**Hand-over note: servo motor for gantry loaders**

The customer builds gantry loaders and transfer presses. They need an AC servo motor for belt and gearbox axes, to run on the 400 V servo drives in their cabinets. They and two sister firms would take 10,000 a year.

**Duty**
- 2.9 kW: 18.6 N m continuous at 1500 rpm on 11.9 A, 45.1 N m peak on 28 A, 3000 rpm at most. No brake.
- 17-bit absolute position. Turns are counted on the drive's 3.6 V battery.
- Smooth at creep speed: cogging below 2% of rated torque.
- Belt pull of 1470 N at the shaft tip with 490 N along the shaft. Bearing life 12,000 h at 1500 rpm.

**Must fit**
- Square flange 180 mm, 230 mm over its corners. Pilot 114.3 h6, 3.2 mm high. Four M12 bolts on a 200 mm circle, tightened from the motor's side.
- Shaft 35 mm, 76 mm long, its tip 79 mm from the mounting face, with a 45 mm shoulder behind it. Key 10 x 8 x 60, M12 thread in the tip.
- Their cables: plugs for MS3102A22-22P (power) and MS3102A20-29P (position), both on one side. Earth must connect first.

**Room and mass**
- At most 215 mm behind the mounting face and 160 mm from the axis on the cable side, without the cables' plugs. Elsewhere within the flange's square.
- At most 17 kg, since one fitter lifts it.

**Surroundings**
- Air up to 40 °C, coolant spray, gearbox oil at the shaft. IP67 except where the shaft passes.
- The position sensor must be replaceable on site without opening the motor's bearings.

**Cost**
- Works cost below 450 euros.

**Maker**
A medium-sized motor builder with machining, grinding, presses, winding and painting. Foundries, forges, welders, moulders, extruders, sheet-metal and rubber firms, board makers and heat treaters are within reach, and catalogue parts are easily had.

---

**Getting 18.6 N m out of a 180 mm square**

A permanent-magnet rotor needs no current of its own, so it suits a closed motor without a fan. I take a 104 mm stator bore and a 60 mm stack. The pull on the rotor's surface is then 18.6 / (2 x 0.00051 m³) = 18 kPa rated and 44 kPa at peak.

The choice is between a distributed winding and one coil on each tooth. Distributed end turns stand out about 30 mm at each end; tooth coils stand out 11 mm. The extra 38 mm would bring the 192 mm behind the face to 230 mm, over the limit of 215. Tooth coils are also quicker to wind, which serves the cost. So I use twelve teeth and eight poles.

Each coil has 156 turns of 0.67 mm wire, four coils in parallel to a phase. With about 0.9 T in the gap, a tooth gathers 0.9 x 27.2 x 60 mm² = 1.47 mWb, and 6 x 156 x 0.00147 x 16.8 A peak gives 23 N m. Skew and leakage bring my estimate to 20.5 N m. At 28 A the iron saturates and I expect 46 N m, a thin margin over 45.1. The motor should need 335 V at 3000 rpm and rated current.

A coil's 90 g of copper is 28 m of wire, about 1.9 ohm hot. The winding therefore gives off 12 x 2.98² x 1.9 = 200 W. Epoxy round the coils helps this heat into the laminations and the frame.

The laminations are stamped from 0.5 mm M400-50A. Thinner 0.35 mm sheet would lose less, but takes 171 sheets where this takes 120. At 100 Hz rated, cost decides.

**Turning smoothly at creep speed**

Twelve teeth and eight poles cog 24 times a turn, every 15°. I split the magnets into two rows and offset them by half of that, 7.5°. Their 34.5 mm width deals with the next harmonic. A moulded cage on the core sets pitch and offset, so the gluer needs no jig.

At 3000 rpm a 30 g magnet pulls outward with 0.03 x 0.049 x 314² = 145 N. Over 1000 mm² of glue that is 0.15 MPa. Two layers of glass tape are the second safeguard, and leave a 0.6 mm running gap. The core is turned from hollow S235 bar and relieved at both ends, which also leaves faces for balancing putty.

**A belt pull ahead of the bearings**

The front bearing's middle lies 100.5 mm behind the shaft tip, and the bearings are 104.5 mm apart. The front one carries 1470 x 205 / 104.5 = 2.9 kN, the rear one 1.4 kN. A 6009 on the 45 mm shaft, rated about 21 kN, would last some 4,300 h. A 6209 at about 33 kN lasts about 16,600 h, so I take that. The 490 N thrust and 120 N of spring make 0.21 of its load; below about 0.23 they cost no life. The rear 6206 lasts longer, and at 62 mm outside it passes the stator bore.

The front bearing is fixed, so heat moves the rear end and not the coupling. Warmed by 60 K, its aluminium seat outgrows the ring by about 0.05 mm, more than the 0.02 mm grip. The ring therefore stands 0.25 mm proud, and a stamped 3 mm steel retainer springs down and clamps it. The rear bearing slides against a wave washer, with an O-ring against creep.

The shaft is C45, turned and ground, hardened under the oil seal. Bending at the 35 mm shoulder is 1470 x 76 mm = 112 N m, or 27 MPa nominal. Tripled for the 0.8 mm fillet, that is 80 MPa, against some 200 that C45 endures.

**A frame that cools and lets a key past**

A one-piece cast cup would save a joint. But 1° of draft over 117 mm thickens a fin by 4 mm and closes its 5.5 mm gap to 1.4 mm. I take a 6063 extrusion between two brackets. It has lengthwise fins on three sides, a flat for the cables on the fourth, and corners cut back for the mounting bolts. From bolt centre to the nearest bracket edge is 12.2 mm; an M12 socket head needs 9.

Grey iron is out: some 3.3 kg of aluminium housing would gain about 5.5 kg, for a motor near 20 kg.

The front bracket has a solid 18 mm flange, too thick to come out sound from a pressure die. It is gravity die-cast in A356. The thin-walled rear bracket, encoder cap and pedestal are pressure die-cast in A380, the cheaper way at 10,000 a year. Four M10 x 140 screws go in from the rear, 15 mm into the front bracket. One dowel clocks each bracket.

**Keeping hold of the stack when hot**

The stack is 0.25 mm larger than the frame's 160 mm bore, and 0.21 mm at the top of the bore's tolerance. Aluminium outgrows steel by 0.00184 mm/K here, so the grip ends near 135 °C. At 120 °C, 0.026 mm remains; the 6 mm barrel alone then holds about 200 N m by friction, against 45. A stack 0.02 mm under size would use up most of that, so its tolerance must be set tighter. The frame goes on at 150 °C. A 6 mm pin keeps the stack clocked while it cools.

**Insulation without an open joint**

Folded PET liners run the slots' full length. Moulded PBT bobbin halves cap the teeth. Where the two meet there must be no bare steel, so eight laminations at each end have slots 1 mm wider all round. The bobbins' 3.9 mm skirts lie there, behind the liner. The same die stamps both sheets with other slot punches. PET is cheap, but I hold the winding to 120 °C for its sake.

The coil ends are wrapped on pins and soldered into a circuit-board ring, which replaces hand-tied joints.

**Reading the angle beside a hot winding**

A bare disc and reading head would be cheaper, but would see the rear bearing's play and need aligning on site. I buy a closed encoder with its own bearings. It sits on a 9 mm taper, and a leaf spring keeps it from turning. Three screws and an M5 push-off screw release it; the motor's bearings stay closed.

I estimate 93 to 102 °C at the encoder in 40 °C air, so I specify the 105 °C grade.

**Coolant out, leads in**

The housing joints have 1.5 mm O-rings with 1.15 mm of room, a 23% squeeze. Flat gaskets lie under the receptacles. Screw holes at the seals are blind or lie outside them. A lip seal runs on the 45 mm shoulder, its sprung lip toward the gearbox oil.

Three 2 mm² leads pass a rubber grommet into the pedestal, and an earth lead joins the frame there. They lie folded, so the receptacle lifts 20 mm for soldering. The earth pin leads by 1.5 mm. The encoder's harness folds over its back and unplugs once the cap is off.

**Order of assembly**

1. Stack, insulate, wind and solder the ring. Shrink on the frame, feed out the leads, pour the resin.
2. Press the core on the shaft, glue cage and magnets, wrap, balance, magnetise. Fit the rear bearing.
3. Clamp the front bearing in its bracket, press in the rotor, fit the circlip.
4. Guide the stator over the rotor on a fixture, since the magnets pull hard.
5. Fit the rear bracket, main screws and oil seal, then pedestal, encoder and cap.

**Check against the brief**

- Rated torque, peak torque, speed: to be tested. Seal drag eats into the 0.9 N m spare at peak; if that runs out, the stack must be lengthened.
- Cogging below 0.37 N m: estimated 0.1 to 0.2, to be tested.
- Position, 17 bits with turn count: met by the bought encoder. The customer must still name the drives' protocol.
- Shaft loads and life: met by calculation, 16,600 h at the front bearing against 12,000. Grease life when hot is to be worked out from the maker's data, then tested.
- Flange, pilot, shaft, key, plugs, leading earth: met, with 180 and 230 mm, 114.3 h6, 35 x 76 mm, 10 x 8 x 60 mm, 22-22 and 20-29, 1.5 mm.
- Bolts tightened from the motor's side: met with socket heads.
- Length behind the face: met, 192 mm of 215.
- Cable side: met, 140 mm of 160, or 145 with dust caps.
- Within the square elsewhere: met, 179 mm of 180 at the rear bracket.
- Mass: met by the sum of the parts, 14 to 15 kg of 17.
- IP67: to be tested. The power gasket's land is only 2.2 mm wide beside the pedestal's screw wells, which must move inward if it leaks.
- 40 °C air: to be tested. The encoder may be within 3 K of its limit, and no sensor watches the winding; the drive must judge overload from the current. Both temperatures must be calculated before release, the winding's against 120 °C, and a thermistor added unless the customer confirms that protection.
- Sensor replaceable on site: met for the mechanical work; the magnets' angle must then be written into the new encoder, and a way to do so on site is still needed.
- Cost: not costed; the parts have yet to be priced against 450 euros. Tooth coils, 0.5 mm sheet, pressure castings, the extrusion and the PET liners serve it.

design.py (build123d, millimetres) builds the pieces and their assembly, and ends with product, the parts list, where each made piece names the folder of its shop programs. Its other words: bodies: what moves as one, the first standing still; joins: how the copies of a body hold; joints: a tree, each at 0 in the pose drawn; flexible: thin and springy; cables: drawn only; order: each copy with the way it comes from, and how far; show: about six seconds of the product at work; stands: false if it is held, hung or bolted down; mounted: what a wall, door or bench holds; in_place: wound, tied or threaded where it sits; carries: the load of its use; yearly: how many are made in a year; spec: the ratings, loads, sizes and flows of such a product; drives: what moves each axis. Part 1 of 3:

FILE: design.py
"""AC servo motor, 2.9 kW, 400 V, 18.6 N m at 1500 rpm, with a 17-bit absolute encoder and no brake."""
import functools
import math

from build123d import *


# The motor's own axes: z runs along the shaft from the mounting face to the tip, y points to the receptacles.
AXIS_HEIGHT = 145
STOCK, FRONT_STOCK = 0.5, 1.2  # left on the machined faces of the pressure die castings and of the gravity die casting
GASKET, GASKET_GAP = 1, 0.8  # under the receptacles, free and squeezed
LABEL_T = 0.2
TAP_DRILL = {3: 2.5, 4: 3.3, 5: 4.2, 10: 8.5, 12: 10.2}
CLEARANCE = {3: 3.4, 4: 4.5, 5: 5.5}
PITCH = {3: 0.5, 4: 0.7, 5: 0.8, 10: 1.5, 12: 1.75}
DRILL_POINT = 140

# Flange: 180 frame, bolt circle 200, pilot 114.3
FLANGE, FLANGE_DIAGONAL, FLANGE_BLEND, FLANGE_T, FLANGE_DRAFT, FLANGE_EDGE = 180, 230, 12, 18, 1.2, 0.8
COLLAR_BLEND = 1.5
BOLT_CIRCLE, BOLT_HOLE = 200, 13.5  # for M12 bolts
PILOT_D, PILOT_H = 114.29, 3.2  # 114.3 h6
RECESS_D, RECESS_DEPTH, RECESS_RIBS = 106, 5, 4
SEAL_HUB_D, SEAL_HUB_H = 76, 1.5
SEAL_D, SEAL_W, SEAL_SEAT, SEAL_LIP_D, SEAL_LIP_BACK = 65, 8, -7, 60, -9.3  # DIN 3760 45 x 65 x 8; the opened circlip passes the lip
FRONT_WALL, REAR_WALL, RIB_T, RIBS = 5.5, 4, 3, 8  # of the brackets
FRONT_FILLET, REAR_FILLET = 1.6, 0.8
FRONT_HUB_D, FRONT_RELIEF_D, FRONT_RIB_DEPTH = 95, 76, 21
RISER_R, RISER_D, HUB_RISER_D, HUB_LID_T = 88, 45, 72, 9  # the risers' feet and the lid under the middle one are cast on, and turned away

# Frame
FRAME_FRONT, FRAME_L = -20, 117
FRAME_REAR = FRAME_FRONT - FRAME_L
FRAME_HALF, BARREL_R = 89, 86
LUG_EDGE, LUG_W, CORNER_EDGE, CORNER_FIN_T = 58, 18, 53, 3
FINS, FIN_PITCH, FIN_T = 11, 7.7, 2.2
FLUTE_PITCH, FLUTE_W, FLUTE_DEPTH = 2, 1.2, 0.5  # the fine grooves in the corner steps
LUG_FLUTES, LUG_FLUTE_PITCH = 3, 4
TOP_GROOVE_X, TOP_GROOVE_W, TOP_GROOVE_DEPTH = 31, 3, 4
VOID_WALL = 3  # round the hollow under the flat side
TIE, TIE_HOLE, TIE_SCREW, TIE_L = (80.5, -49.5), 11, 10, 140
KNURL_GROOVES, KNURL_DEPTH = 30, 0.25  # round the heads of the main screws
DOWEL, DOWEL_D, DOWEL_L, DOWEL_OUT, DOWEL_PLAY, DOWEL_GRIP = (68, -52), 4, 10, 3.5, 0.05, 0.02  # clocks each bracket
FRONT_BORE, REAR_BORE, RAW_BORE = 158, 160, 156
RELIEF_W, RELIEF_DEPTH = 1.5, 0.3  # at the stator's shoulder
SPIGOT_L, SPIGOT_PLAY, SPIGOT_IN = 5.5, 0.1, 149  # H8/f7
CORD, GROOVE_W, GROOVE_DEPTH, GROOVE_AT = 1.5, 2.1, 1.15, 1.4  # O-ring grooves
LEAD_OPENING, LEAD_OPENING_R, GROMMET_T, GROMMET_GRIP = (22, 8), 3.5, 4, 0.3
RATING_PLATE, RATING_PLATE_Z = (28, 38), -53

# Rear bracket, heights from the frame's rear face
PLATE_T, PLATE_PROUD, TIE_PAD_T, CAP_PAD_T, CAP_PAD_PROUD = 5, 0.5, 7, 8, 1.2
CAP_SPIGOT_D, CAP_SPIGOT_IN, CAP_SPIGOT_H = 76.4, 70, 3
REAR_HUB_D, REAR_HUB_L, REAR_RELIEF_D, REAR_FLOOR_T, REAR_HOLE = 72, 21, 50, 5, 28
CAP_SEAT = FRAME_REAR - CAP_PAD_T

# Encoder cap, heights from its foot
CAP_H = 47
CAP_BACK = CAP_H - 2
CAP_R, CAP_WALL, CAP_EDGE, CAP_FILLET, CAP_DRAFT = 41.5, 3, 3, 0.8, 1.4
CAP_FLANGE, CAP_FLANGE_T, CAP_EAR, CAP_SHORT_SIDE, CAP_EAR_DEPTH = 52, 6, 34, 24, 10
CAP_SCREW, CAP_SCREW_L = (46, -28), 14
CAP_KEYING = 4  # one screw stands so far out of line, and the cap goes on one way only
CAP_SEAL_SIDE, CAP_SEAL_SHOULDER, CAP_SEAL_FLAT, SEAL_BEND = 42, 40, 20, 4.5  # the run of the O-ring under the cap's foot
TALL_RIBS, TALL_RIB_PITCH, TALL_RIB_REACH, CAP_RIB_T = 5, 9, 47, 2.8
SHORT_RIB_FIRST, SHORT_RIB_STEP, SHORT_RIB_REACH, SHORT_RIB_H = 34, 10, 45, 0.3
BLOCK_W, LOW_BLOCK_W, LOW_BLOCK_H = 41, 26, CAP_BACK - 3
BLOCK_TOP_T, BLOCK_BOSS_T, BLOCK_BOSS_X = 3.5, 6.9, 12.3  # bosses keep the receptacle's screw holes blind
CHEEK_W, CHEEK_H = 47, 11

# Waterproof receptacles that mate to MIL-DTL-5015, shell 22 and shell 20: thread, flange, hole spacing, rear barrel, reach from the axis, place along it
POWER_THREAD, POWER_FLANGE, POWER_HOLES, POWER_BARREL, POWER_REACH, POWER_Z = 34.9, 41.3, 31.8, 31.8, 140, -112.5
SIGNAL_THREAD, SIGNAL_FLANGE, SIGNAL_HOLES, SIGNAL_BARREL, SIGNAL_REACH, SIGNAL_Z = 31.8, 38.1, 29.4, 28.6, 88, -170
SHELL_FLANGE_T, SHELL_H, SHELL_REAR, SHELL_WALL, INSERT_FACE, CUP_END, PIN_END = 3.2, 22.4, 8, 2, 6, -13, 19
POWER_PIN_D, POWER_PIN_AT, SIGNAL_PIN_D, SIGNAL_PIN_RINGS = 3.6, 4.4, 1.6, ((9.2, "ABCDEFGHJKLM"), (4.2, "NPRST"))
SHELL_SCREW_L = 8
EARTH_PIN_AHEAD, EARTH_STRAP = 1.5, (3, 0.5)  # pin D makes first and breaks last, and a strap bonds it to the shell
LOCK_Z, LOCK_H = (-5, -2), 0.5  # hold the insert in its shell and the contacts in the insert
DUST_CAP_T, DUST_CAP_R, DUST_CAP_FROM, DUST_CAP_OVER = 1, 6.5, 6, 5
SIGNAL_SEAT = SIGNAL_REACH - SHELL_H - GASKET_GAP
SIGNAL_HEIGHT = CAP_SEAT - SIGNAL_Z

# Pedestal: x across, y to the rear from the receptacle's middle, z up
PEDESTAL_H = POWER_REACH - SHELL_H - GASKET_GAP - FRAME_HALF
PEDESTAL_W, PEDESTAL_REAR, PEDESTAL_FRONT, PEDESTAL_TOP, PEDESTAL_KNEE, KNEE_INSET, PEDESTAL_R = 51, 23.5, 30.5, 42, 10, 0.3, 3
KNEE_BLEND = 6
PEDESTAL_RIM, PEDESTAL_WALL, PEDESTAL_TOP_T, PEDESTAL_BOSS, PEDESTAL_BOSS_H = 5, 3.7, 3, 6.6, 8.5  # the rim sits on the frame, with an O-ring in its middle
PEDESTAL_SCREW_X, PEDESTAL_SCREW_Y, PEDESTAL_SCREW_L = 14.5, 6, 10
PEDESTAL_FOOT_T, PEDESTAL_FOOT_W, PEDESTAL_WELL = 4, 8.8, 6.6
EARTH, LUG_T, LUG_L, LUG_TUBE = (-15, -20.5), 1.6, 14, 4.2  # the earth screw and its lug
# The leads lie folded in the pedestal, so that the receptacle lifts 20 mm for soldering, and tilts clear of the feet's screws.
LEAD_FOLDS, LEAD_LOW, LEAD_HIGH, EARTH_FOLD = ((-9, -13), (0.5, -20), (8, -15.5)), 2.3, 17, (10.5, -9.2)
LABEL, LABEL_Y = (26, 12), -2.5

# Stator: 12 slots, 8 poles
STACK_FRONT, LAMINATIONS, LAMINATION_T = -51, 120, 0.5
END_LAMINATIONS, END_RECESS = 8, 1  # so many at each end have slots so much wider all round, for the bobbins' skirts
STACK_L = LAMINATIONS * LAMINATION_T
STACK_REAR, STACK_MID = STACK_FRONT - STACK_L, STACK_FRONT - STACK_L / 2
SHRINK = 0.25  # 0.21 at the top of H7, which grips up to 135 C; the frame goes on at 150 C
STATOR_D, STATOR_BORE, TEETH = REAR_BORE + SHRINK, 104, 12
STACK_PIN_D, STACK_PIN_L, STACK_PIN_Z, NOTCH_PLAY = 6, 12, -100, 0.2  # keeps the stack clocked while the frame cools
TOOTH_W, SHOE_BACK, SLOT_FLOOR, SLOT_MOUTH = 15, 54, 70, 4
LINER_T, LINER_BEND, LINER_LIP, LINER_PLAY = 0.25, 0.3, 0.5, 0.1  # the lip stands past the shoe's tip
BOBBIN_PLAY, BOBBIN_SKIRT, SADDLE_H = 0.05, END_LAMINATIONS * LAMINATION_T - 0.1, 2.5  # the liner laps the whole skirt
INNER_CHEEK, OUTER_CHEEK = (24.2, 8), (36.6, 12.5)  # width, height
COIL_PIN, COIL_PIN_D, COIL_PIN_L, COIL_PIN_FOOT = (72.4, 10.5), 1.2, 12, 3.2
PIN_BOSS_D, PIN_BOSS_H, WIRE_SLOT, TAIL_H, WRAP_TURNS = 3.6, 7.5, 1.4, 8.5, 4
# 156 turns a coil, four coils in parallel. With the magnets at 100 C: 20.5 N m at 11.9 A, 46 N m at 28 A. It needs 335 V at 3000 rpm and 11.9 A.
# The wire, 0.75 over its enamel, fills 64% of the coil's 107 mm2.
WIRE_D, COIL_GAP = 0.67, 2.4  # the gap lets the winding needle pass
COIL_FOOT, COIL_BUILD = 2.5, 8.5  # the coil's depth at the shoe, where it stands back from the slot's mouth, and at most
COIL_IN, COIL_OUT, COIL_SIDE = SHOE_BACK + LINER_T + LINER_PLAY, SLOT_FLOOR - LINER_T - LINER_PLAY, TOOTH_W / 2 + LINER_T + LINER_PLAY
RING_IN, RING_D, BOARD_T, PIN_HOLE, TERMINAL_HOLE = 109, 156, 1.6, 1.5, 2.2
RING_FRONT = STACK_REAR - OUTER_CHEEK[1]
RING_BACK = RING_FRONT - BOARD_T
# The terminals stand on the ring's back, 14 mm from the bore: the crimped leads trail rearward while the frame goes on, and are then fed out through its opening.
TERMINAL_Y, TERMINAL_PITCH, TERMINAL_H, TERMINAL_L = 61, 7, 2, 4.5
LEAD_OPENING_Z = RING_BACK - TERMINAL_H
LEAD_D, LEAD_BEND, WIRE_BEND = 2.4, 7.2, 3.2  # 2 mm2 in ETFE; bend radii of leads and of the encoder's wires
RESIN_FRONT, RESIN_REAR = -37.5, -131

# Bearings: bore, outside, width
FRONT_BEARING, FRONT_BEARING_Z = (45, 85, 19), -31  # 6209, fixed
FRONT_SEAT_GRIP, RETAINER_NIP = 0.02, 0.25  # M7; the ring stands proud of the hub, and the retainer's ears spring down onto their bosses
REAR_BEARING, REAR_BEARING_Z = (30, 62, 16), -134  # 6206, sliding in an O-ring that keeps it from creeping
WAVE_D, WAVE_IN, WAVE_T, WAVE_H, WAVE_PRESS = 61.6, 52.3, 0.7, 2.8, 0.2  # fitted height, and how far it presses into each side
RETAINER_IN, RETAINER_D, RETAINER_T, RETAINER_SCREW_R, RETAINER_EAR, RETAINER_BOSS = 76, 104, 3, 57, 15, 11
FRONT_CLIP, REAR_CLIP = (42.5, 1.75, 4.7, 6.7), (28.6, 1.5, 3.5, 5)  # DIN 471: groove, thickness, width, lug

# Shaft and rotor
SHAFT_D, SHAFT_TIP, SHAFT_SHOULDER = 35, 79, 3
TIP_THREAD, TIP_THREAD_L, TIP_DRILL_L, TIP_CENTRE_D, END_CENTRE_D = 12, 25, 30, 14, 5.5  # DIN 332 form D
KEY_W, KEY_H, KEY_L, KEY_EDGE, KEYWAY_DEPTH, KEYWAY_R = 10, 8, 60, 0.6, 5, 0.5  # DIN 6885 form C
BEARING_GRIP, CORE_GRIP = 0.01, 0.04  # k5 and s6
COLLAR_D, COLLAR_L, WAIST_D, CORE_SEAT_D, NECK_D = 53, 5, 46, 40, 36
TAIL_D, STUB_D, STUB_L = 21, 12, 2
TAPER_D, TAPER, TAPER_L, TAPER_SPARE = 9, 1 / 10, 10, 1  # the encoder's 9 mm taper, 1 : 10, and how far it runs on past the hub
CORE_D, CORE_RECESS_D, CORE_WEB, CORE_RIB_D, CORE_RIB_W = 94, 76, 30, 96, 2
CORE_KEY, CORE_KEYWAY = (12, 8, 25), 3.3  # DIN 6885 form A
POLES, MAGNET_D, MAGNET_W, SKEW, WRAP_T = 8, 102, 34.5, 7.5, 0.4  # the skew cancels the cogging's first harmonic, the magnets' width its second
MAGNET_L = (STACK_L - CORE_RIB_W) / 2
CAGE_D, CAGE_FINGER_L, CAGE_PLAY = 101, 8, 0.1
PUTTY_R = 31
BAND_T, BAND_W, BAND_LOOPS = 1.2, 1.7, ((48, 11), (51, 9), (50.5, -2), (47, 4))  # place along the shaft, tilt

# Encoder, heights from the cap's seat on the rear bracket
ENCODER_D, ENCODER_FOOT, ENCODER_TOP, ENCODER_WELL = 48, 5, 33, 8.5
HUB_D, HUB_SEAT, HUB_TOP, HUB_SCREW_L = 14, 4, 22, 16
MOUNT_T, MOUNT_RING, MOUNT_W, MOUNT_LEG, MOUNT_TAB_H = 0.3, (34, 44), 8, 26, 13  # the leaf spring that keeps the encoder from turning
MOUNT_SCREW_R, MOUNT_SCREW_L, MOUNT_BOSS = 30, 5, 8
SOCKET_AT, PLUG_PITCH, HARNESS_WAYS, SOCKET_H, PLUG_H, PLUG_GRIP = (-18, 24), 2, 7, 6, 8, 0.06  # JST PH
HARNESS_FOLD, HARNESS_HIGH, HARNESS_FAN = -32, 37.5, 14  # over the encoder's back, so that the cap lifts 60 mm before it is unplugged
SHAFT_END = CAP_SEAT - HUB_SEAT - TAPER_L

BELOW, ABOVE = (Align.CENTER, Align.CENTER, Align.MAX), (Align.CENTER, Align.CENTER, Align.MIN)


# ---------------------------------------------------------------- sketches and cutters that several pieces use
def polar(r, angle):
    return r * math.cos(math.radians(angle)), r * math.sin(math.radians(angle))


def leg(hypotenuse, other):
    return math.sqrt(hypotenuse**2 - other**2)


def windmill(points, hand=1):
    """The points of one side, repeated on all four; hand -1 gives them as seen from the rear."""
    return [(hand * (x * c - y * s), x * s + y * c) for c, s in ((1, 0), (0, 1), (-1, 0), (0, -1)) for x, y in points]


def outline(points, plane=Plane.XY):
    """A face through the points; a third number rounds that corner."""
    with BuildSketch(plane) as shape:
        area = sum(a[0] * b[1] - a[1] * b[0] for a, b in zip(points, [*points[1:], points[0]]))
        Polygon(*[p[:2] for p in (points if area > 0 else points[::-1])], align=None)
        for x, y, radius in (p for p in points if len(p) > 2):
            fillet(shape.vertices().sort_by_distance((x, y, 0))[0], radius)
    return shape.sketch


def section(points):
    """Half a turned section: (radius, z)."""
    return outline(points, Plane.XZ)


def band(inner_d, outer_d, z0, z1):
    return section([(inner_d / 2, z0), (outer_d / 2, z0), (outer_d / 2, z1), (inner_d / 2, z1)])


def drilled(d, depth, thread=0, thread_depth=0):
    """A blind hole from z = 0 downward, with the drill's point and its thread at the major diameter."""
    point = d / 2 / math.tan(math.radians(DRILL_POINT / 2))
    mouth = [(thread / 2, 0), (thread / 2, -thread_depth), (d / 2, -thread_depth)] if thread else [(d / 2, 0)]
    with BuildPart() as cutter:
        revolve(section([(0, 0), *mouth, (d / 2, -depth), (0, -depth - point)]), Axis.Z)
    return cutter.part


def hole_depths(thread, engaged):
    """Depths of thread and drill for a screw that goes in so far."""
    return round(engaged + 1.6 * PITCH[thread], 1), round(engaged + 3.2 * PITCH[thread], 1)


def tapped(thread, engaged):
    thread_depth, depth = hole_depths(thread, engaged)
    return drilled(TAP_DRILL[thread], depth, thread, thread_depth)


def drafted(width, length, corner, height, draft, edge=0):
    """A block that stands on z = 0 and narrows upward."""
    with BuildPart() as block:
        with BuildSketch():
            RectangleRounded(width, length, corner) if corner else Rectangle(width, length)
        extrude(amount=height, taper=draft)
        if edge:
            fillet(block.faces().sort_by(Axis.Z)[-1].edges(), edge)
    return block.part


def inside_corners(part):
    """The sharp hollow edges of a casting."""
    sides = {}
    for face in part.faces():
        for edge in face.edges():
            sides.setdefault(edge, []).append(face.normal_at(edge @ 0.5))
    return [edge for edge, normals in sides.items() if len(normals) == 2 and normals[0].cross(normals[1]).dot(edge % 0.5) < -0.4]


def envelope(reach, proud, hand=1, root=1):
    """The frame's outline without its fins."""
    with BuildSketch() as shape:
        Circle(BARREL_R + proud)
        with Locations(*[Rot(0, 0, 90 * k) for k in range(4)]):
            with Locations((reach / 2, hand * (CORNER_EDGE - LUG_EDGE) / 2)):
                Rectangle(reach, CORNER_EDGE + LUG_EDGE + 2 * proud)
        fillet([v for v in shape.vertices() if max(abs(v.X), abs(v.Y)) > reach - 0.01], 1.2)
        fillet([v for v in shape.vertices() if abs(math.hypot(v.X, v.Y) - BARREL_R - proud) < 0.01], root)
    return shape.sketch


def spigot(bore, face, way):
    """A bracket's spigot with its O-ring groove and lead-in, from the joint face to its end."""
    r = (bore - SPIGOT_PLAY) / 2
    floor = bore / 2 - GROOVE_DEPTH
    steps = [(r, 0), (r, GROOVE_AT), (floor, GROOVE_AT), (floor, GROOVE_AT + GROOVE_W), (r, GROOVE_AT + GROOVE_W), (r, SPIGOT_L - 0.5), (r - 0.5, SPIGOT_L)]
    return [(x, face + way * z) for x, z in steps]


def face_groove(run):
    """The O-ring groove along the edge of a sketch, from z = 0 downward."""
    with BuildPart() as groove:
        with BuildSketch():
            add(Face(run.wire().offset_2d(GROOVE_W / 2)))
            add(Face(run.wire().offset_2d(-GROOVE_W / 2)), mode=Mode.SUBTRACT)
        extrude(amount=-GROOVE_DEPTH)
    return groove.part


# ---------------------------------------------------------------- housing
BOLTS = [polar(BOLT_CIRCLE / 2, 45 + 90 * k) for k in range(4)]
RETAINER_SCREWS = [polar(RETAINER_SCREW_R, 45 + 90 * k) for k in range(4)]
RETAINER_ENGAGED = 12 - RETAINER_T
FRONT_SHOULDER = FRONT_BEARING_Z + FRONT_BEARING[2]
FRONT_WEB, FRONT_HUB_END = -RECESS_DEPTH - FRONT_WALL, FRONT_BEARING_Z + RETAINER_NIP
RISERS, SAW_LEVEL = [polar(RISER_R, 45 + 90 * k) for k in range(4)], PILOT_H + FRONT_STOCK


def flange_outline():
    with BuildSketch() as plate:
        Rectangle(FLANGE, FLANGE)
        Circle(FLANGE_DIAGONAL / 2, mode=Mode.INTERSECT)
        fillet(plate.vertices(), FLANGE_BLEND)
    return plate.sketch


@functools.cache
def front_casting():
    stock = FRONT_STOCK
    hub_end, joint, spigot_end = FRONT_HUB_END - stock, FRAME_FRONT - stock, FRAME_FRONT - SPIGOT_L - stock
    pilot, recess, seat, spigot_r = PILOT_D / 2 + stock, RECESS_D / 2, FRONT_BEARING[1] / 2 - stock, FRONT_BORE / 2 + stock
    lip = SEAL_LIP_D / 2 - stock
    with BuildPart() as casting:
        # the collar that meets the frame, blended into the flange's back
        with Locations((0, 0, -FLANGE_T)):
            Box(2 * FLANGE, 2 * FLANGE, 1, align=ABOVE)
        extrude(Pos(0, 0, joint) * envelope(FLANGE / 2 + 5, PLATE_PROUD, root=2), amount=-FLANGE_T - joint, dir=(0, 0, 1))
        fillet(inside_corners(casting.part), COLLAR_BLEND)
        extrude(Pos(0, 0, joint) * flange_outline(), amount=-FLANGE_T - joint, dir=(0, 0, 1), mode=Mode.INTERSECT)
        extrude(Pos(0, 0, -FLANGE_T) * flange_outline(), amount=FLANGE_T + stock, taper=FLANGE_DRAFT)
        Cylinder(spigot_r - 2, 100, mode=Mode.SUBTRACT)
        # pilot ring, the lid over the seal's seat, web, bearing hub and spigot
        revolve(section([
            (spigot_r + 3, stock), (pilot + 0.15, stock, FRONT_FILLET), (pilot, SAW_LEVEL), (0, SAW_LEVEL),
            (0, SAW_LEVEL - HUB_LID_T), (lip - 0.2, SAW_LEVEL - HUB_LID_T, 2), (lip + 0.2, SEAL_LIP_BACK), (FRONT_RELIEF_D / 2 - 0.1, SEAL_LIP_BACK, 1.5),
            (FRONT_RELIEF_D / 2, FRONT_SHOULDER - stock), (seat - 0.55, FRONT_SHOULDER - stock), (seat + 0.15, hub_end), (FRONT_HUB_D / 2, hub_end),
            (FRONT_HUB_D / 2 + 0.8, FRONT_WEB, 2), (recess + 4, FRONT_WEB, 3), (recess + 8, -FRONT_WALL, 3), (SPIGOT_IN / 2 - 0.8, -FRONT_WALL, 3),
            (SPIGOT_IN / 2, spigot_end), (spigot_r - 0.1, spigot_end), (spigot_r + 0.1, joint, FRONT_FILLET), (spigot_r + 3, joint)]), Axis.Z)
        # ribs behind the web, and bosses for the retainer's screws
        with Locations(Location((0, 0, 1 - FRONT_WALL), (180, 0, 0))), PolarLocations((FRONT_HUB_D + SPIGOT_IN) / 4 + 0.5, RIBS):
            add(drafted((SPIGOT_IN - FRONT_HUB_D) / 2 + 3, FRONT_WALL - 0.5, 0, FRONT_RIB_DEPTH - FRONT_WALL + 1, 2))
        fillet([e for e in inside_corners(casting.part) if (e @ 0.5).Z < 0 and math.hypot((e @ 0.5).X, (e @ 0.5).Y) < SPIGOT_IN / 2], FRONT_FILLET)
        with Locations(*[(x, y, hub_end) for x, y in RETAINER_SCREWS]):
            Cone(RETAINER_BOSS / 2 - 0.5, RETAINER_BOSS / 2 + 0.5, 1 - FRONT_WALL - hub_end, align=ABOVE)
        # the ribbed recess round the seal's hub
        revolve(section([(recess, SAW_LEVEL), (recess - 0.5, -RECESS_DEPTH, 2), (SEAL_HUB_D / 2 + 0.4, -RECESS_DEPTH, 2), (SEAL_HUB_D / 2 - 0.2, SAW_LEVEL)]), Axis.Z, mode=Mode.SUBTRACT)
        with Locations((0, 0, -RECESS_DEPTH - 1)), PolarLocations((SEAL_HUB_D + RECESS_D) / 4, RECESS_RIBS, 45):
            add(drafted((RECESS_D - SEAL_HUB_D) / 2 + 3, FRONT_WALL - 1, 0, RECESS_DEPTH, 4))
        fillet([e for e in inside_corners(casting.part) if (e @ 0.5).Z > -RECESS_DEPTH - 0.1 and (e @ 0.5).length < recess], FRONT_FILLET)
        with Locations(*[(x, y, stock) for x, y in RISERS]):
            Cone(RISER_D / 2 + 1, RISER_D / 2, PILOT_H, align=ABOVE)
        fillet([e for e in casting.edges().filter_by(GeomType.CIRCLE) if abs(e.radius - RISER_D / 2 - 1) < 0.01], FRONT_FILLET)
    return casting.part


FRONT_FACE = [(PILOT_D / 2 - 0.5, PILOT_H), (PILOT_D / 2, PILOT_H - 0.5), (PILOT_D / 2, 0)]
SEAL_BORE = [(SEAL_D / 2 + 0.5, SEAL_HUB_H), (SEAL_D / 2, SEAL_HUB_H - 1.4), (SEAL_D / 2, SEAL_SEAT)]
FRONT_SEAT_R = (FRONT_BEARING[1] - FRONT_SEAT_GRIP) / 2
FRONT_SEAT = [(FRONT_SEAT_R + 0.6, FRONT_HUB_END), (FRONT_SEAT_R, FRONT_HUB_END + 0.6), (FRONT_SEAT_R, FRONT_SHOULDER)]


def make_front_bracket():
    with BuildPart() as bracket:
        add(front_casting())
        revolve(section([(0, 10), (0, SEAL_HUB_H), (SEAL_HUB_D / 2 + 2, SEAL_HUB_H), (SEAL_HUB_D / 2 + 2, PILOT_H), *FRONT_FACE, (FLANGE, 0), (FLANGE, 10)]), Axis.Z, mode=Mode.SUBTRACT)
        revolve(section([(0, SEAL_HUB_H), *SEAL_BORE, (SEAL_LIP_D / 2, SEAL_SEAT), (SEAL_LIP_D / 2, FRONT_SHOULDER), *FRONT_SEAT[::-1], (SPIGOT_IN / 2 - 2, FRONT_HUB_END),
                         (SPIGOT_IN / 2 - 2, FRAME_FRONT - SPIGOT_L), *spigot(FRONT_BORE, FRAME_FRONT, -1)[::-1], (FLANGE, FRAME_FRONT), (FLANGE, -40), (0, -40)]), Axis.Z, mode=Mode.SUBTRACT)
        chamfer(bracket.faces().filter_by(Plane.XY).filter_by_position(Axis.Z, -0.01, 0.01).sort_by(SortBy.AREA)[-1].outer_wire().edges(), FLANGE_EDGE)
        with Locations(*BOLTS):
            Hole(BOLT_HOLE / 2)
        with Locations(*[(x, y, -FLANGE_T) for x, y in BOLTS]):
            Cone(BOLT_HOLE / 2 + 0.7, BOLT_HOLE / 2, 0.7, align=ABOVE, mode=Mode.SUBTRACT)
        with Locations(*windmill([TIE])):
            Hole(TIE_SCREW / 2)  # M10
        with Locations(*[Location((x, y, FRONT_HUB_END), (180, 0, 0)) for x, y in RETAINER_SCREWS]):
            add(tapped(5, RETAINER_ENGAGED), mode=Mode.SUBTRACT)
        with Locations(Location((*DOWEL, FRAME_FRONT), (180, 0, 0))):
            add(drilled(DOWEL_D + DOWEL_PLAY, DOWEL_OUT + 1), mode=Mode.SUBTRACT)
    return bracket.part


@functools.cache
def frame_section():
    """The extrusion: a barrel, with a screw lug, fins and a fluted corner step on each side; the receptacles' side is flat."""
    lug_root, fin_root = leg(BARREL_R, LUG_EDGE), leg(BARREL_R, CORNER_EDGE)
    step_from, step_to = math.degrees(math.asin(CORNER_EDGE / BARREL_R)), math.degrees(math.acos(LUG_EDGE / BARREL_R))
    step_flutes = int(math.radians(step_to - step_from) * BARREL_R / FLUTE_PITCH) - 1
    flute_angle = math.degrees(FLUTE_PITCH / BARREL_R)
    flute = outline([(0.2, -FLUTE_W * 0.7), (0.2, FLUTE_W * 0.7), (-FLUTE_DEPTH, 0)])
    sides = [Rot(0, 0, 90 * k) for k in range(4)]
    with BuildSketch() as profile:
        Circle(BARREL_R)
        with Locations(*sides):
            with Locations((FRAME_HALF / 2, LUG_W / 2 - LUG_EDGE)):
                RectangleRounded(FRAME_HALF, LUG_W, 1)
            with Locations((FRAME_HALF / 2, CORNER_EDGE - CORNER_FIN_T / 2)):
                RectangleRounded(FRAME_HALF, CORNER_FIN_T, 1)
        with Locations(sides[0], sides[2], sides[3]):
            with Locations(*[(FRAME_HALF - 15, CORNER_EDGE - FIN_T / 2 - FIN_PITCH * k) for k in range(1, FINS + 1)]):
                SlotOverall(30, FIN_T)
        with Locations((0, FRAME_HALF - 15)):
            Rectangle(2 * CORNER_EDGE - CORNER_FIN_T, 30)
        with Locations((TOP_GROOVE_X, FRAME_HALF), (-TOP_GROOVE_X, FRAME_HALF)):
            SlotOverall(2 * TOP_GROOVE_DEPTH, TOP_GROOVE_W, rotation=90, mode=Mode.SUBTRACT)
        void_out, void_in, void_top = VOID_WALL - CORNER_EDGE, -TOP_GROOVE_X - TOP_GROOVE_W / 2 - VOID_WALL, FRAME_HALF - VOID_WALL
        add(outline([(void_out, void_top, 1), (void_out, leg(BARREL_R, void_out), 1), (void_in, leg(BARREL_R, void_in), 1), (void_in, void_top, 1)]), mode=Mode.SUBTRACT)
        with Locations(*sides):
            with Locations(
                *[Location((x, CORNER_EDGE), 90) for x in range(FRAME_HALF - FLUTE_PITCH, int(fin_root) + 1, -FLUTE_PITCH)],
                *[Location((x, -LUG_EDGE), -90) for x in range(FRAME_HALF - FLUTE_PITCH, int(lug_root) + 1, -FLUTE_PITCH)],
                *[Location((FRAME_HALF, LUG_W / 2 - LUG_EDGE + LUG_FLUTE_PITCH * (k - (LUG_FLUTES - 1) / 2))) for k in range(LUG_FLUTES)],
                *[Location(polar(BARREL_R, a), a) for a in [(step_from + step_to) / 2 + flute_angle * (k - (step_flutes - 1) / 2) for k in range(step_flutes)]],
            ):
                add(flute, mode=Mode.SUBTRACT)
        with Locations(*windmill([TIE])):
            Circle(TIE_HOLE / 2, mode=Mode.SUBTRACT)
        Circle(RAW_BORE / 2, mode=Mode.SUBTRACT)
    return profile.sketch


# The frame's z runs from its rear face.
STACK_SHOULDER = STACK_FRONT - FRAME_REAR
FRAME_BORE = [(REAR_BORE / 2 + 0.6, 0), (REAR_BORE / 2, 1.2), (REAR_BORE / 2, STACK_SHOULDER - RELIEF_W), (REAR_BORE / 2 + RELIEF_DEPTH, STACK_SHOULDER - RELIEF_W),
              (REAR_BORE / 2 + RELIEF_DEPTH, STACK_SHOULDER), (FRONT_BORE / 2, STACK_SHOULDER), (FRONT_BORE / 2, FRAME_L - 1.2), (FRONT_BORE / 2 + 0.6, FRAME_L)]
PEDESTAL_SCREWS = [(a * PEDESTAL_SCREW_X, b * PEDESTAL_SCREW_Y) for a in (1, -1) for b in (1, -1)]
*FOOT_HOLES, EARTH_HOLE = [(x, FRAME_HALF, POWER_Z - y - FRAME_REAR) for x, y in (*PEDESTAL_SCREWS, EARTH)]
FOOT_ENGAGED, EARTH_ENGAGED = PEDESTAL_SCREW_L - PEDESTAL_FOOT_T, 5.2


def make_frame():
    with BuildPart() as frame:
        extrude(frame_section(), amount=FRAME_L, dir=(0, 0, 1))
        revolve(section([(0, 0), *FRAME_BORE, (0, FRAME_L)]), Axis.Z, mode=Mode.SUBTRACT)
        with BuildSketch(Plane.XZ.offset(-FRAME_HALF)):
            with Locations((0, LEAD_OPENING_Z - FRAME_REAR)):
                RectangleRounded(*LEAD_OPENING, LEAD_OPENING_R)
        extrude(amount=15, mode=Mode.SUBTRACT)
        with Locations(*[Location(hole, (-90, 0, 0)) for hole in FOOT_HOLES]):
            add(tapped(3, FOOT_ENGAGED), mode=Mode.SUBTRACT)
        with Locations(Location(EARTH_HOLE, (-90, 0, 0))):
            add(tapped(4, EARTH_ENGAGED), mode=Mode.SUBTRACT)
        with Locations(Location((0, FRAME_HALF, STACK_PIN_Z - FRAME_REAR), (-90, 0, 0))):
            Hole((STACK_PIN_D - DOWEL_GRIP) / 2, STACK_PIN_L)
        with Locations((*DOWEL, FRAME_L), Location((*DOWEL, 0), (180, 0, 0))):
            add(drilled(DOWEL_D - DOWEL_GRIP, DOWEL_L - DOWEL_OUT + 1), mode=Mode.SUBTRACT)
    return frame.part


# The rear bracket, the cap and the encoder are seen from the rear: their z points away from the shaft's tip.
def cap_foot():
    corners = windmill([(CAP_FLANGE - CAP_EAR_DEPTH, -CAP_EAR), (CAP_FLANGE, -CAP_EAR), (CAP_FLANGE, CAP_SHORT_SIDE)])
    return outline([(x, y, 3) for x, y in corners])


def cap_footprint(reach):
    with BuildSketch() as shape:
        add(cap_foot())
        with Locations((0, reach / 2)):
            RectangleRounded(BLOCK_W, reach, 2)
    return shape.sketch


def cap_seal_run():
    """The middle of the cap's O-ring: round the drum, and along the middle of both blocks' walls."""
    block, end, low = (BLOCK_W - CAP_WALL) / 2, SIGNAL_SEAT - BLOCK_TOP_T / 2, (CAP_FLANGE + LOW_BLOCK_ROOM) / 2
    half = [(block, end), (block, CAP_SEAL_SHOULDER), (CAP_SEAL_SIDE, CAP_SEAL_FLAT), (CAP_SEAL_SIDE, -CAP_SEAL_FLAT), (LOW_BLOCK_W / 2 - 1, -low)]
    return outline([(way * x, y, SEAL_BEND) for way in (1, -1) for x, y in half[::way]])


LOW_BLOCK_ROOM = CAP_FLANGE - CAP_WALL - 0.7
CAP_SCREWS = [*windmill([CAP_SCREW])[:3], (CAP_SCREW[1] + CAP_KEYING, -CAP_SCREW[0])]
CAP_ENGAGED = CAP_SCREW_L - CAP_FLANGE_T
MOUNT_SCREWS, MOUNT_ENGAGED = [(MOUNT_SCREW_R, 0), (-MOUNT_SCREW_R, 0)], MOUNT_SCREW_L - MOUNT_T
CREEP_RING = FRAME_REAR - REAR_BEARING_Z - REAR_BEARING[2] / 2
WAVE_SEAT = FRAME_REAR - REAR_BEARING_Z + WAVE_H
REAR_FLOOR = CAP_PAD_T - REAR_FLOOR_T
REAR_DOWEL = (-DOWEL[0], DOWEL[1])


@functools.cache
def rear_casting():
    seat, spigot_r, top = REAR_BEARING[1] / 2 - STOCK, REAR_BORE / 2 + STOCK, CAP_PAD_T + STOCK
    inside, rib_end = PLATE_T - REAR_WALL, -SPIGOT_L + 1.5
    with BuildPart() as casting:
        extrude(Pos(0, 0, -STOCK) * envelope(FRAME_HALF + PLATE_PROUD, PLATE_PROUD, -1), amount=TIE_PAD_T + STOCK, dir=(0, 0, 1), taper=2)
        with BuildSketch(Plane.XY.offset(PLATE_T)):
            Rectangle(2 * FLANGE, 2 * FLANGE)
            with Locations(*[Rot(0, 0, 90 * k) for k in range(4)]), Locations((TIE[0] + 3, LUG_EDGE - LUG_W + 15)):
                RectangleRounded(40, 30, 6, mode=Mode.SUBTRACT)
        extrude(amount=TIE_PAD_T, mode=Mode.SUBTRACT)
        steps = inside_corners(casting.part)
        fillet([e for e in casting.edges().filter_by(Plane.XY).filter_by_position(Axis.Z, PLATE_T - 0.01, PLATE_T + 0.01) if e not in steps], REAR_FILLET)
        extrude(Pos(0, 0, PLATE_T) * offset(cap_footprint(SIGNAL_SEAT + STOCK), CAP_PAD_PROUD, mode=Mode.PRIVATE), amount=top - PLATE_T, dir=(0, 0, 1), taper=3)
        revolve(section([(SPIGOT_IN / 2 + 0.6, -STOCK), (SPIGOT_IN / 2 + 1, -SPIGOT_L - STOCK), (spigot_r - 0.1, -SPIGOT_L - STOCK), (spigot_r + 0.1, -STOCK)]), Axis.Z)
        revolve(section([(0, -STOCK), (SPIGOT_IN / 2 + 0.6, -STOCK), (SPIGOT_IN / 2 + 0.5, inside, 1), (0, inside)]), Axis.Z, mode=Mode.SUBTRACT)
        extrude(Pos(0, 0, inside) * offset(cap_footprint(SIGNAL_SEAT), -RIB_T), amount=REAR_FLOOR - inside, dir=(0, 0, 1), taper=15, mode=Mode.SUBTRACT)
        Cylinder(REAR_HUB_D / 2 - 2, 100, mode=Mode.SUBTRACT)
        # bearing hub, floor and the cap's spigot
        revolve(section([
            (REAR_HOLE / 2 - STOCK + 0.15, top), (REAR_HOLE / 2 - STOCK - 0.25, REAR_FLOOR), (REAR_RELIEF_D / 2 - 0.3, REAR_FLOOR, 1), (REAR_RELIEF_D / 2, WAVE_SEAT - STOCK),
            (seat - 0.45, WAVE_SEAT - STOCK), (seat + 0.25, -REAR_HUB_L), (REAR_HUB_D / 2 - 0.5, -REAR_HUB_L, 1), (REAR_HUB_D / 2 + 0.3, REAR_FLOOR, 1.5),
            (CAP_SPIGOT_D / 2 + 2, REAR_FLOOR), (CAP_SPIGOT_D / 2 + 2, top), (CAP_SPIGOT_D / 2 + STOCK + 0.1, top), (CAP_SPIGOT_D / 2 + STOCK - 0.1, top + CAP_SPIGOT_H),
            (CAP_SPIGOT_IN / 2 - STOCK + 0.1, top + CAP_SPIGOT_H), (CAP_SPIGOT_IN / 2 - STOCK - 0.2, top)]), Axis.Z)
        revolve(section([(REAR_RELIEF_D / 2 + 1, top), (REAR_RELIEF_D / 2 + 1.5, REAR_FLOOR + 1, 1), (REAR_BEARING[1] / 2 + 1.5, REAR_FLOOR + 1, 2), (CAP_SPIGOT_IN / 2 - 1.5, top)]), Axis.Z, mode=Mode.SUBTRACT)
        # ribs, and bosses for the cap's screws
        with Locations(Location((0, 0, REAR_FLOOR + 0.5), (180, 0, 0))), PolarLocations((REAR_HUB_D + SPIGOT_IN) / 4 + 0.75, RIBS):
            add(drafted((SPIGOT_IN - REAR_HUB_D) / 2 + 5, RIB_T + 0.6, 0, REAR_FLOOR + 0.5 - rib_end, 3))
        with Locations(*[(x, y, rib_end) for x, y in CAP_SCREWS]):
            Cone(4, 4.5, REAR_FLOOR + 0.5 - rib_end, align=ABOVE)
        fillet([e for e in inside_corners(casting.part) if (e @ 0.5).Z < PLATE_T - REAR_FILLET], REAR_FILLET)
        with Locations(*[(x, y, REAR_FLOOR + 0.5) for x, y in MOUNT_SCREWS]):  # for the encoder's screws
            add(drafted(MOUNT_BOSS + 4, MOUNT_BOSS, 2, top - REAR_FLOOR - 0.5, 5))
        with Locations(*[(x, y, top) for x, y in CAP_SCREWS]):
            Cone(1.05, 1.5, CAP_ENGAGED, align=BELOW, mode=Mode.SUBTRACT)
        with Locations(*[(x, y, -STOCK) for x, y in windmill([TIE], -1)]):
            Cone(TIE_HOLE / 2 - 0.6, TIE_HOLE / 2 - 0.15, TIE_PAD_T + STOCK, align=ABOVE, mode=Mode.SUBTRACT)
    return casting.part


REAR_SEAT = [(REAR_BEARING[1] / 2 + 0.61, -REAR_HUB_L), (REAR_BEARING[1] / 2 + 0.01, 0.6 - REAR_HUB_L), (REAR_BEARING[1] / 2 + 0.01, WAVE_SEAT)]
CAP_SPIGOT = [(CAP_SPIGOT_D / 2 - 0.5, CAP_PAD_T + CAP_SPIGOT_H), (CAP_SPIGOT_D / 2, CAP_PAD_T + CAP_SPIGOT_H - 0.5), (CAP_SPIGOT_D / 2, CAP_PAD_T)]
ENCODER_SEAT = [(CAP_SPIGOT_IN / 2, CAP_PAD_T + CAP_SPIGOT_H), (CAP_SPIGOT_IN / 2, CAP_PAD_T), (REAR_HOLE / 2 + 0.5, CAP_PAD_T), (REAR_HOLE / 2, CAP_PAD_T - 0.5), (REAR_HOLE / 2, WAVE_SEAT)]


def make_rear_bracket():
    with BuildPart() as bracket:
        add(rear_casting())
        revolve(section([(0, 20), (FLANGE, 20), (FLANGE, CAP_PAD_T), *CAP_SPIGOT[::-1], *ENCODER_SEAT, *REAR_SEAT[::-1], (0, -REAR_HUB_L)]), Axis.Z, mode=Mode.SUBTRACT)
        revolve(section([(SPIGOT_IN / 2, -10), (FLANGE, -10), (FLANGE, 0), *spigot(REAR_BORE, 0, -1), (SPIGOT_IN / 2, -SPIGOT_L)]), Axis.Z, mode=Mode.SUBTRACT)
        with Locations(*windmill([TIE], -1)):
            Hole(TIE_HOLE / 2)
        with Locations(*[(x, y, CAP_PAD_T) for x, y in CAP_SCREWS]):
            add(tapped(4, CAP_ENGAGED), mode=Mode.SUBTRACT)
        with Locations(*[(x, y, CAP_PAD_T) for x, y in MOUNT_SCREWS]):
            add(tapped(3, MOUNT_ENGAGED), mode=Mode.SUBTRACT)
        with Locations((0, 0, CAP_PAD_T)):
            add(face_groove(cap_seal_run()), mode=Mode.SUBTRACT)
        revolve(band(0, REAR_BEARING[1] + 2 * GROOVE_DEPTH, CREEP_RING - GROOVE_W / 2, CREEP_RING + GROOVE_W / 2), Axis.Z, mode=Mode.SUBTRACT)
        with Locations(Location((*REAR_DOWEL, 0), (180, 0, 0))):
            add(drilled(DOWEL_D + DOWEL_PLAY, DOWEL_OUT + 1), mode=Mode.SUBTRACT)
    return bracket.part


def cap_rib(length, height, corner):
    """A thin drafted rib with a round back."""
    with BuildPart() as rib:
        add(drafted(length, CAP_RIB_T, 0, height, 0.75))
        fillet(rib.faces().sort_by(Axis.Z)[-1].edges().filter_by(Axis.Y), corner)
        fillet([e for e in rib.edges() if e.center().Z > 0.01 and abs(e.center().Y) > 0.1], 0.6)
    return rib.part


def cap_room():
    """The hollow under the drum and both blocks."""
    r, depth = CAP_R - CAP_WALL, CAP_BACK - CAP_WALL
    lean = depth * math.tan(math.radians(CAP_DRAFT))
    top, low = SIGNAL_SEAT - BLOCK_TOP_T, LOW_BLOCK_ROOM
    with BuildPart() as room:
        revolve(section([(0, -STOCK), (r, -STOCK), (r - lean, depth, 1.5), (0, depth)]), Axis.Z)
        with Locations((0, top / 2, -STOCK)):
            add(drafted(2 * BLOCK_BOSS_X, top, 2, depth + STOCK, CAP_DRAFT / 2, 1))
        with Locations((0, (SIGNAL_SEAT - BLOCK_BOSS_T) / 2, -STOCK)):
            add(drafted(BLOCK_W - 2 * CAP_WALL - 0.2, SIGNAL_SEAT - BLOCK_BOSS_T, 2, depth + STOCK, CAP_DRAFT / 2, 1))
        with Locations((0, -low / 2, -STOCK)):
            add(drafted(LOW_BLOCK_W - 2 * CAP_WALL, low, 2.5, LOW_BLOCK_H - CAP_WALL + STOCK, CAP_DRAFT, 1))
    return room.part


SIGNAL_SCREWS = [(x * SIGNAL_HOLES / 2, y * SIGNAL_HOLES / 2) for x, y in ((1, 1), (-1, 1), (-1, -1), (1, -1))]
POWER_SCREWS = [(x * POWER_HOLES / 2, y * POWER_HOLES / 2) for x, y in ((1, 1), (-1, 1), (-1, -1), (1, -1))]
SHELL_ENGAGED = SHELL_SCREW_L - SHELL_FLANGE_T - GASKET_GAP
SIGNAL_FACE = Location((0, SIGNAL_SEAT, SIGNAL_HEIGHT), (-90, 0, 0))


def cap_side_core():
    """The tapered opening for the receptacle, which a slide forms."""
    with BuildPart() as core:
        with Locations(SIGNAL_FACE * Pos(0, 0, -BLOCK_BOSS_T - 1.5)):
            Cone(SIGNAL_BARREL / 2 + 0.3, SIGNAL_BARREL / 2 + 1, BLOCK_BOSS_T + 3.5, align=ABOVE)
    return core.part


@functools.cache
def cap_casting():
    lean = CAP_BACK * math.tan(math.radians(CAP_DRAFT))
    reach = SIGNAL_SEAT + STOCK + 0.5
    short_ribs = [SHORT_RIB_FIRST + SHORT_RIB_STEP * k for k in range(3)] + [-SHORT_RIB_FIRST - SHORT_RIB_STEP * k for k in range(4)]
    with BuildPart() as casting:
        revolve(section([(0, 0), (CAP_R, 0), (CAP_R - lean, CAP_BACK, CAP_EDGE), (0, CAP_BACK)]), Axis.Z)
        with GridLocations(0, TALL_RIB_PITCH, 1, TALL_RIBS):
            add(cap_rib(2 * TALL_RIB_REACH, CAP_H, 3))
        with Locations(*[Location(polar(SHORT_RIB_REACH - 5, a), a) for angle in short_ribs for a in (angle, 180 - angle)]):
            add(cap_rib(10, CAP_BACK + SHORT_RIB_H, 2))
        fillet(inside_corners(casting.part), CAP_FILLET)
        extrude(Pos(0, 0, -STOCK) * cap_foot(), amount=CAP_FLANGE_T + STOCK, dir=(0, 0, 1), taper=2)
        with Locations((0, reach / 2, -STOCK)):
            add(drafted(BLOCK_W, reach, 2, CAP_BACK + STOCK, 0.8, 0.8))
        with Locations((0, CAP_FLANGE - 11, 0)):
            add(drafted(CHEEK_W, 21, 3, CHEEK_H, 2, 1.5))
        with Locations((0, 0.25 - CAP_FLANGE / 2, 0)):
            add(drafted(LOW_BLOCK_W, CAP_FLANGE - 0.5, 3, LOW_BLOCK_H, 0.8, 1.5))
        add(cap_room(), mode=Mode.SUBTRACT)
        add(cap_side_core(), mode=Mode.SUBTRACT)
    return casting.part


def make_encoder_cap():
    with BuildPart() as cap:
        add(cap_casting())
        split(bisect_by=Plane.XY)
        with Locations(SIGNAL_FACE):
            Box(100, 100, 5, align=ABOVE, mode=Mode.SUBTRACT)
            with Locations(*SIGNAL_SCREWS):
                add(tapped(3, SHELL_ENGAGED), mode=Mode.SUBTRACT)
        with Locations(*[(x, y, CAP_FLANGE_T) for x, y in CAP_SCREWS]):
            Hole(CLEARANCE[4] / 2, CAP_FLANGE_T)
    return cap.part


def pedestal_block(foot_inset, knee_inset, top_inset, corner):
    """Upright to the knee, then leaning in to the top."""
    def flank(base, way):
        knee, top = base - knee_inset, PEDESTAL_TOP / 2 - top_inset
        lean = (knee - top) / (PEDESTAL_H - PEDESTAL_KNEE)
        points = [(base - foot_inset, -STOCK), (knee, PEDESTAL_KNEE, KNEE_BLEND), (top - lean * STOCK, PEDESTAL_H + STOCK)]
        return [(way * x, *rest) for x, *rest in points[::way]]

    with BuildPart() as block:
        extrude(outline(flank(PEDESTAL_W / 2, 1) + flank(PEDESTAL_W / 2, -1), Plane.XZ), amount=PEDESTAL_W, both=True)
        extrude(outline(flank(PEDESTAL_REAR, 1) + flank(PEDESTAL_FRONT, -1), Plane.YZ), amount=PEDESTAL_W, both=True, mode=Mode.INTERSECT)
        fillet([e for e in block.edges() if abs((e @ 1).Z - (e @ 0).Z) > 0.01], corner)
    return block.part


def pedestal_seal_run():
    with BuildSketch() as run:
        with Locations((0, (PEDESTAL_REAR - PEDESTAL_FRONT) / 2)):
            RectangleRounded(PEDESTAL_W - PEDESTAL_RIM, PEDESTAL_REAR + PEDESTAL_FRONT - PEDESTAL_RIM, SEAL_BEND)
    return run.sketch


def pedestal_opening():
    """The receptacle's hole, with a well down to each foot's two screws."""
    height = PEDESTAL_H + STOCK - PEDESTAL_FOOT_T
    with BuildPart() as opening:
        with Locations((0, 0, PEDESTAL_FOOT_T)):
            Cone(POWER_BARREL / 2 - 0.3, POWER_BARREL / 2 + 0.6, height, align=ABOVE)
        with BuildSketch(Plane.XY.offset(PEDESTAL_FOOT_T)):
            RectangleRounded(2 * PEDESTAL_SCREW_X + PEDESTAL_WELL, 2 * PEDESTAL_SCREW_Y + PEDESTAL_WELL, PEDESTAL_WELL / 2)
        extrude(amount=height, taper=-1.5)
        fillet(opening.faces().sort_by(Axis.Z)[0].edges(), 0.5)
    return opening.part


def pedestal_room():
    with BuildPart() as room:
        add(pedestal_block(PEDESTAL_RIM, PEDESTAL_RIM + 2 * KNEE_INSET, PEDESTAL_WALL, PEDESTAL_R / 2))
        split(bisect_by=Plane.XY.offset(PEDESTAL_H - PEDESTAL_TOP_T), keep=Keep.BOTTOM)
        # bosses for the receptacle's screws, and a foot on each side
        with Locations(Location((0, 0, PEDESTAL_H), (180, 0, 0))):
            with PolarLocations(POWER_HOLES / math.sqrt(2) + 10 - PEDESTAL_BOSS / 2, 4, 45):
                add(drafted(20, PEDESTAL_BOSS, PEDESTAL_BOSS / 2 - 0.1, PEDESTAL_BOSS_H, 2), mode=Mode.SUBTRACT)
            with GridLocations(2 * PEDESTAL_SCREW_X + 20 - PEDESTAL_FOOT_W, 0, 2, 1):
                add(drafted(22, 2 * PEDESTAL_SCREW_Y + PEDESTAL_FOOT_W + 2, 5.4, PEDESTAL_H + STOCK, 2), mode=Mode.SUBTRACT)
    return room.part


@functools.cache
def pedestal_casting():
    with BuildPart() as casting:
        add(pedestal_block(0, KNEE_INSET, 0, PEDESTAL_R))
        add(pedestal_room(), mode=Mode.SUBTRACT)
        add(pedestal_opening(), mode=Mode.SUBTRACT)
    return casting.part


def make_pedestal():
    with BuildPart() as pedestal:
        add(pedestal_casting())
        split(bisect_by=Plane.XY)
        split(bisect_by=Plane.XY.offset(PEDESTAL_H), keep=Keep.BOTTOM)
        with Locations(*[(x, y, PEDESTAL_H) for x, y in POWER_SCREWS]):
            add(tapped(3, SHELL_ENGAGED), mode=Mode.SUBTRACT)
        with Locations(*[(x, y, PEDESTAL_FOOT_T) for x, y in PEDESTAL_SCREWS]):
            Hole(CLEARANCE[3] / 2, PEDESTAL_FOOT_T)
        with Locations((0, 0, GROOVE_DEPTH)):
            add(face_groove(pedestal_seal_run()), mode=Mode.SUBTRACT)
    return pedestal.part

def make_retainer():
    with BuildPart() as retainer:
        with BuildSketch() as plate:
            Circle(RETAINER_D / 2)
            for angle in (45, 135):
                SlotCenterToCenter(2 * RETAINER_SCREW_R, RETAINER_EAR, rotation=angle)
            fillet([v for v in plate.vertices() if abs(math.hypot(v.X, v.Y) - RETAINER_D / 2) < 0.01 and min(abs(v.X), abs(v.Y)) > 1], 5)
            Circle(RETAINER_IN / 2, mode=Mode.SUBTRACT)
            with Locations(*RETAINER_SCREWS):
                Circle(CLEARANCE[5] / 2, mode=Mode.SUBTRACT)
        extrude(amount=RETAINER_T)
    return retainer.part


# ---------------------------------------------------------------- gaskets and labels
def shell_gasket(side, barrel, screws):
    with BuildPart() as gasket:
        with BuildSketch():
            RectangleRounded(side, side, 3)
            Circle(barrel / 2 + 0.5, mode=Mode.SUBTRACT)
            with Locations(*screws):
                Circle(1.6, mode=Mode.SUBTRACT)
        extrude(amount=GASKET)
    return gasket.part


def make_power_gasket():
    return shell_gasket(POWER_FLANGE + 0.2, POWER_BARREL, POWER_SCREWS)


def make_signal_gasket():
    return shell_gasket(SIGNAL_FLANGE + 0.7, SIGNAL_BARREL, SIGNAL_SCREWS)


def make_voltage_label():
    with BuildPart() as label:
        with BuildSketch():
            SlotOverall(*LABEL)
        extrude(amount=LABEL_T)
    return label.part


def make_rating_plate():
    with BuildPart() as label:
        with BuildSketch():
            RectangleRounded(*RATING_PLATE, 1.5)
        extrude(amount=LABEL_T)
    return label.part


# ---------------------------------------------------------------- stator
HALF_PITCH = math.radians(180 / TEETH)


def slot_corner(x):
    """Where the slot's floor at x meets that of the next tooth."""
    return x, x * math.tan(HALF_PITCH)


def shoe_tip(x):
    """Where the shoe's back at x meets the slot's mouth."""
    return x, (x * math.sin(HALF_PITCH) - SLOT_MOUTH / 2) / math.cos(HALF_PITCH)


def across_slot(points):
    """Points beside the tooth on +x, mirrored onto the next tooth and in reverse order."""
    c, s = math.cos(2 * HALF_PITCH), math.sin(2 * HALF_PITCH)
    return [(x * c + y * s, x * s - y * c, *rest) for x, y, *rest in points[::-1]]


def stator_slot(recess=0):
    """The slot that follows the tooth on +x, run on into the bore."""
    back, side, floor = SHOE_BACK - recess, TOOTH_W / 2 - recess, SLOT_FLOOR + recess
    half = [shoe_tip(back - 6), shoe_tip(back), (back, side), (floor, side)]
    return outline([*half, slot_corner(floor), *across_slot(half)])


def stator_notch():
    side, floor = (STACK_PIN_D + NOTCH_PLAY) / 2, FRAME_HALF - STACK_PIN_L - NOTCH_PLAY
    return outline([(-side, floor, 0.5), (side, floor, 0.5), (side, STATOR_D / 2 + 1), (-side, STATOR_D / 2 + 1)])


def make_lamination(recess=0):
    with BuildPart() as lamination:
        with BuildSketch():
            Circle(STATOR_D / 2)
            Circle(STATOR_BORE / 2, mode=Mode.SUBTRACT)
            with PolarLocations(0, TEETH):
                add(stator_slot(recess), mode=Mode.SUBTRACT)
            add(stator_notch(), mode=Mode.SUBTRACT)
        extrude(amount=LAMINATION_T)
    return lamination.part


def make_end_lamination():
    return make_lamination(END_RECESS)


LINER_EDGE = shoe_tip(SHOE_BACK)[1] + LINER_LIP
COIL_PINS = [(COIL_PIN[0], way * COIL_PIN[1]) for way in (1, -1)]


def make_slot_liner():
    """One sheet along shoes, flanks and floor of a slot, as long as the stack. z = 0 is the stack's middle."""
    def side(inset):
        back, flank, floor, bend = SHOE_BACK + inset, TOOTH_W / 2 + inset, SLOT_FLOOR - inset, LINER_BEND + LINER_T - inset
        half = [(back, LINER_EDGE), (back, flank, bend), (floor, flank, bend)]
        return [*half, (*slot_corner(floor), bend), *across_slot(half)]

    with BuildPart() as liner:
        extrude(outline(side(0) + side(LINER_T)[::-1]), amount=STACK_L / 2, both=True)
    return liner.part


def make_bobbin():
    """Half a bobbin: it caps one end of a tooth, its skirts behind the slot liners. z = 0 is the stack's end face, x runs from the motor's axis."""
    wall = END_RECESS - BOBBIN_PLAY
    inner, outer, side = SHOE_BACK - wall, SLOT_FLOOR + wall, TOOTH_W / 2 - wall
    channel = [(inner, side), (outer, side), (outer, OUTER_CHEEK[0] / 2), (SLOT_FLOOR, OUTER_CHEEK[0] / 2), (SLOT_FLOOR, TOOTH_W / 2),
               (SHOE_BACK, TOOTH_W / 2), (SHOE_BACK, INNER_CHEEK[0] / 2), (inner, INNER_CHEEK[0] / 2)]
    with BuildPart() as bobbin:
        for way in (1, -1):
            extrude(outline([(x, way * y) for x, y in channel], Plane.XY.rotated((180, 0, 0))), amount=BOBBIN_SKIRT, taper=0.52)
        with BuildSketch(Plane.YZ.offset(inner + wall / 2)) as saddle:
            Rectangle(2 * COIL_SIDE, SADDLE_H, align=(Align.CENTER, Align.MIN))
            fillet(saddle.vertices().group_by(Axis.Y)[-1], SADDLE_H - 0.3)
        extrude(amount=outer - inner - wall)
        for x0, x1, (width, height) in ((inner, COIL_IN, INNER_CHEEK), (COIL_OUT, outer, OUTER_CHEEK)):
            with Locations(((x0 + x1) / 2, 0)):
                add(drafted(x1 - x0, width, 0, height, 0.52))
        # a boss for each of the coil's pins, and a slot that leads the wire to it
        with Locations(*COIL_PINS):
            Cone(PIN_BOSS_D / 2, PIN_BOSS_D / 2 - 0.1, PIN_BOSS_H, align=ABOVE)
        with Locations(*[(x, y, COIL_PIN_FOOT) for x, y in COIL_PINS]):
            Cylinder(COIL_PIN_D / 2 - 0.04, PIN_BOSS_H, align=ABOVE, mode=Mode.SUBTRACT)
        with Locations(*[Location((SLOT_FLOOR, y, OUTER_CHEEK[1]), (180, 0, 0)) for _, y in COIL_PINS]):
            add(drafted(2 * END_RECESS + 0.5, WIRE_SLOT, 0, OUTER_CHEEK[1] - TAIL_H + WIRE_D, 2), mode=Mode.SUBTRACT)
    return bobbin.part


def coil_section(x, build):
    with BuildSketch(Plane.YZ.offset(x)) as shape:
        RectangleRounded(2 * (COIL_SIDE + build), STACK_L + 2 * (SADDLE_H + build), SADDLE_H - 0.3 + build)
    return shape.sketch


@functools.cache
def coil_body():
    """A coil with its window filled, and both its ends wrapped on their pins; it grows outward as the slot does. z = 0 is the stack's middle."""
    slope, unused = math.tan(HALF_PITCH), COIL_GAP / 2 + COIL_SIDE
    knee, crest = (COIL_IN - COIL_FOOT - unused) / (1 - slope), (COIL_BUILD + unused) / slope
    with BuildPart() as body:
        loft([coil_section(x, build) for x, build in ((COIL_IN, COIL_FOOT), (knee, knee * slope - unused), (crest, COIL_BUILD), (COIL_OUT, COIL_BUILD))], ruled=True)
        with Locations(*[(x, y, -STACK_L / 2 - TAIL_H) for x, y in COIL_PINS]):
            Cylinder(WIRE_D / 2, COIL_PIN[0] - COIL_OUT + 1, rotation=(0, -90, 0), align=ABOVE)
            with Locations((0, 0, WIRE_D)):
                Cylinder(COIL_PIN_D / 2 + WIRE_D, WRAP_TURNS * WIRE_D, align=BELOW)
    return body.part


def make_coil():
    with BuildPart() as coil:
        add(coil_body())
        extrude(coil_section(COIL_IN, 0), amount=COIL_OUT - COIL_IN, dir=(1, 0, 0), mode=Mode.SUBTRACT)
        with Locations(*COIL_PINS):
            Hole(COIL_PIN_D / 2 + 0.02)
    return coil.part


def make_coil_pin():
    """Pointed at both ends."""
    with BuildPart() as pin:
        Cylinder(COIL_PIN_D / 2, COIL_PIN_L, align=ABOVE)
        chamfer(pin.edges().filter_by(GeomType.CIRCLE), COIL_PIN_D / 3)
    return pin.part


TERMINALS = [(k * TERMINAL_PITCH, TERMINAL_Y) for k in (-1, 0, 1)]
RING_NOTCH_R = (STACK_PIN_D + NOTCH_PLAY) / 2
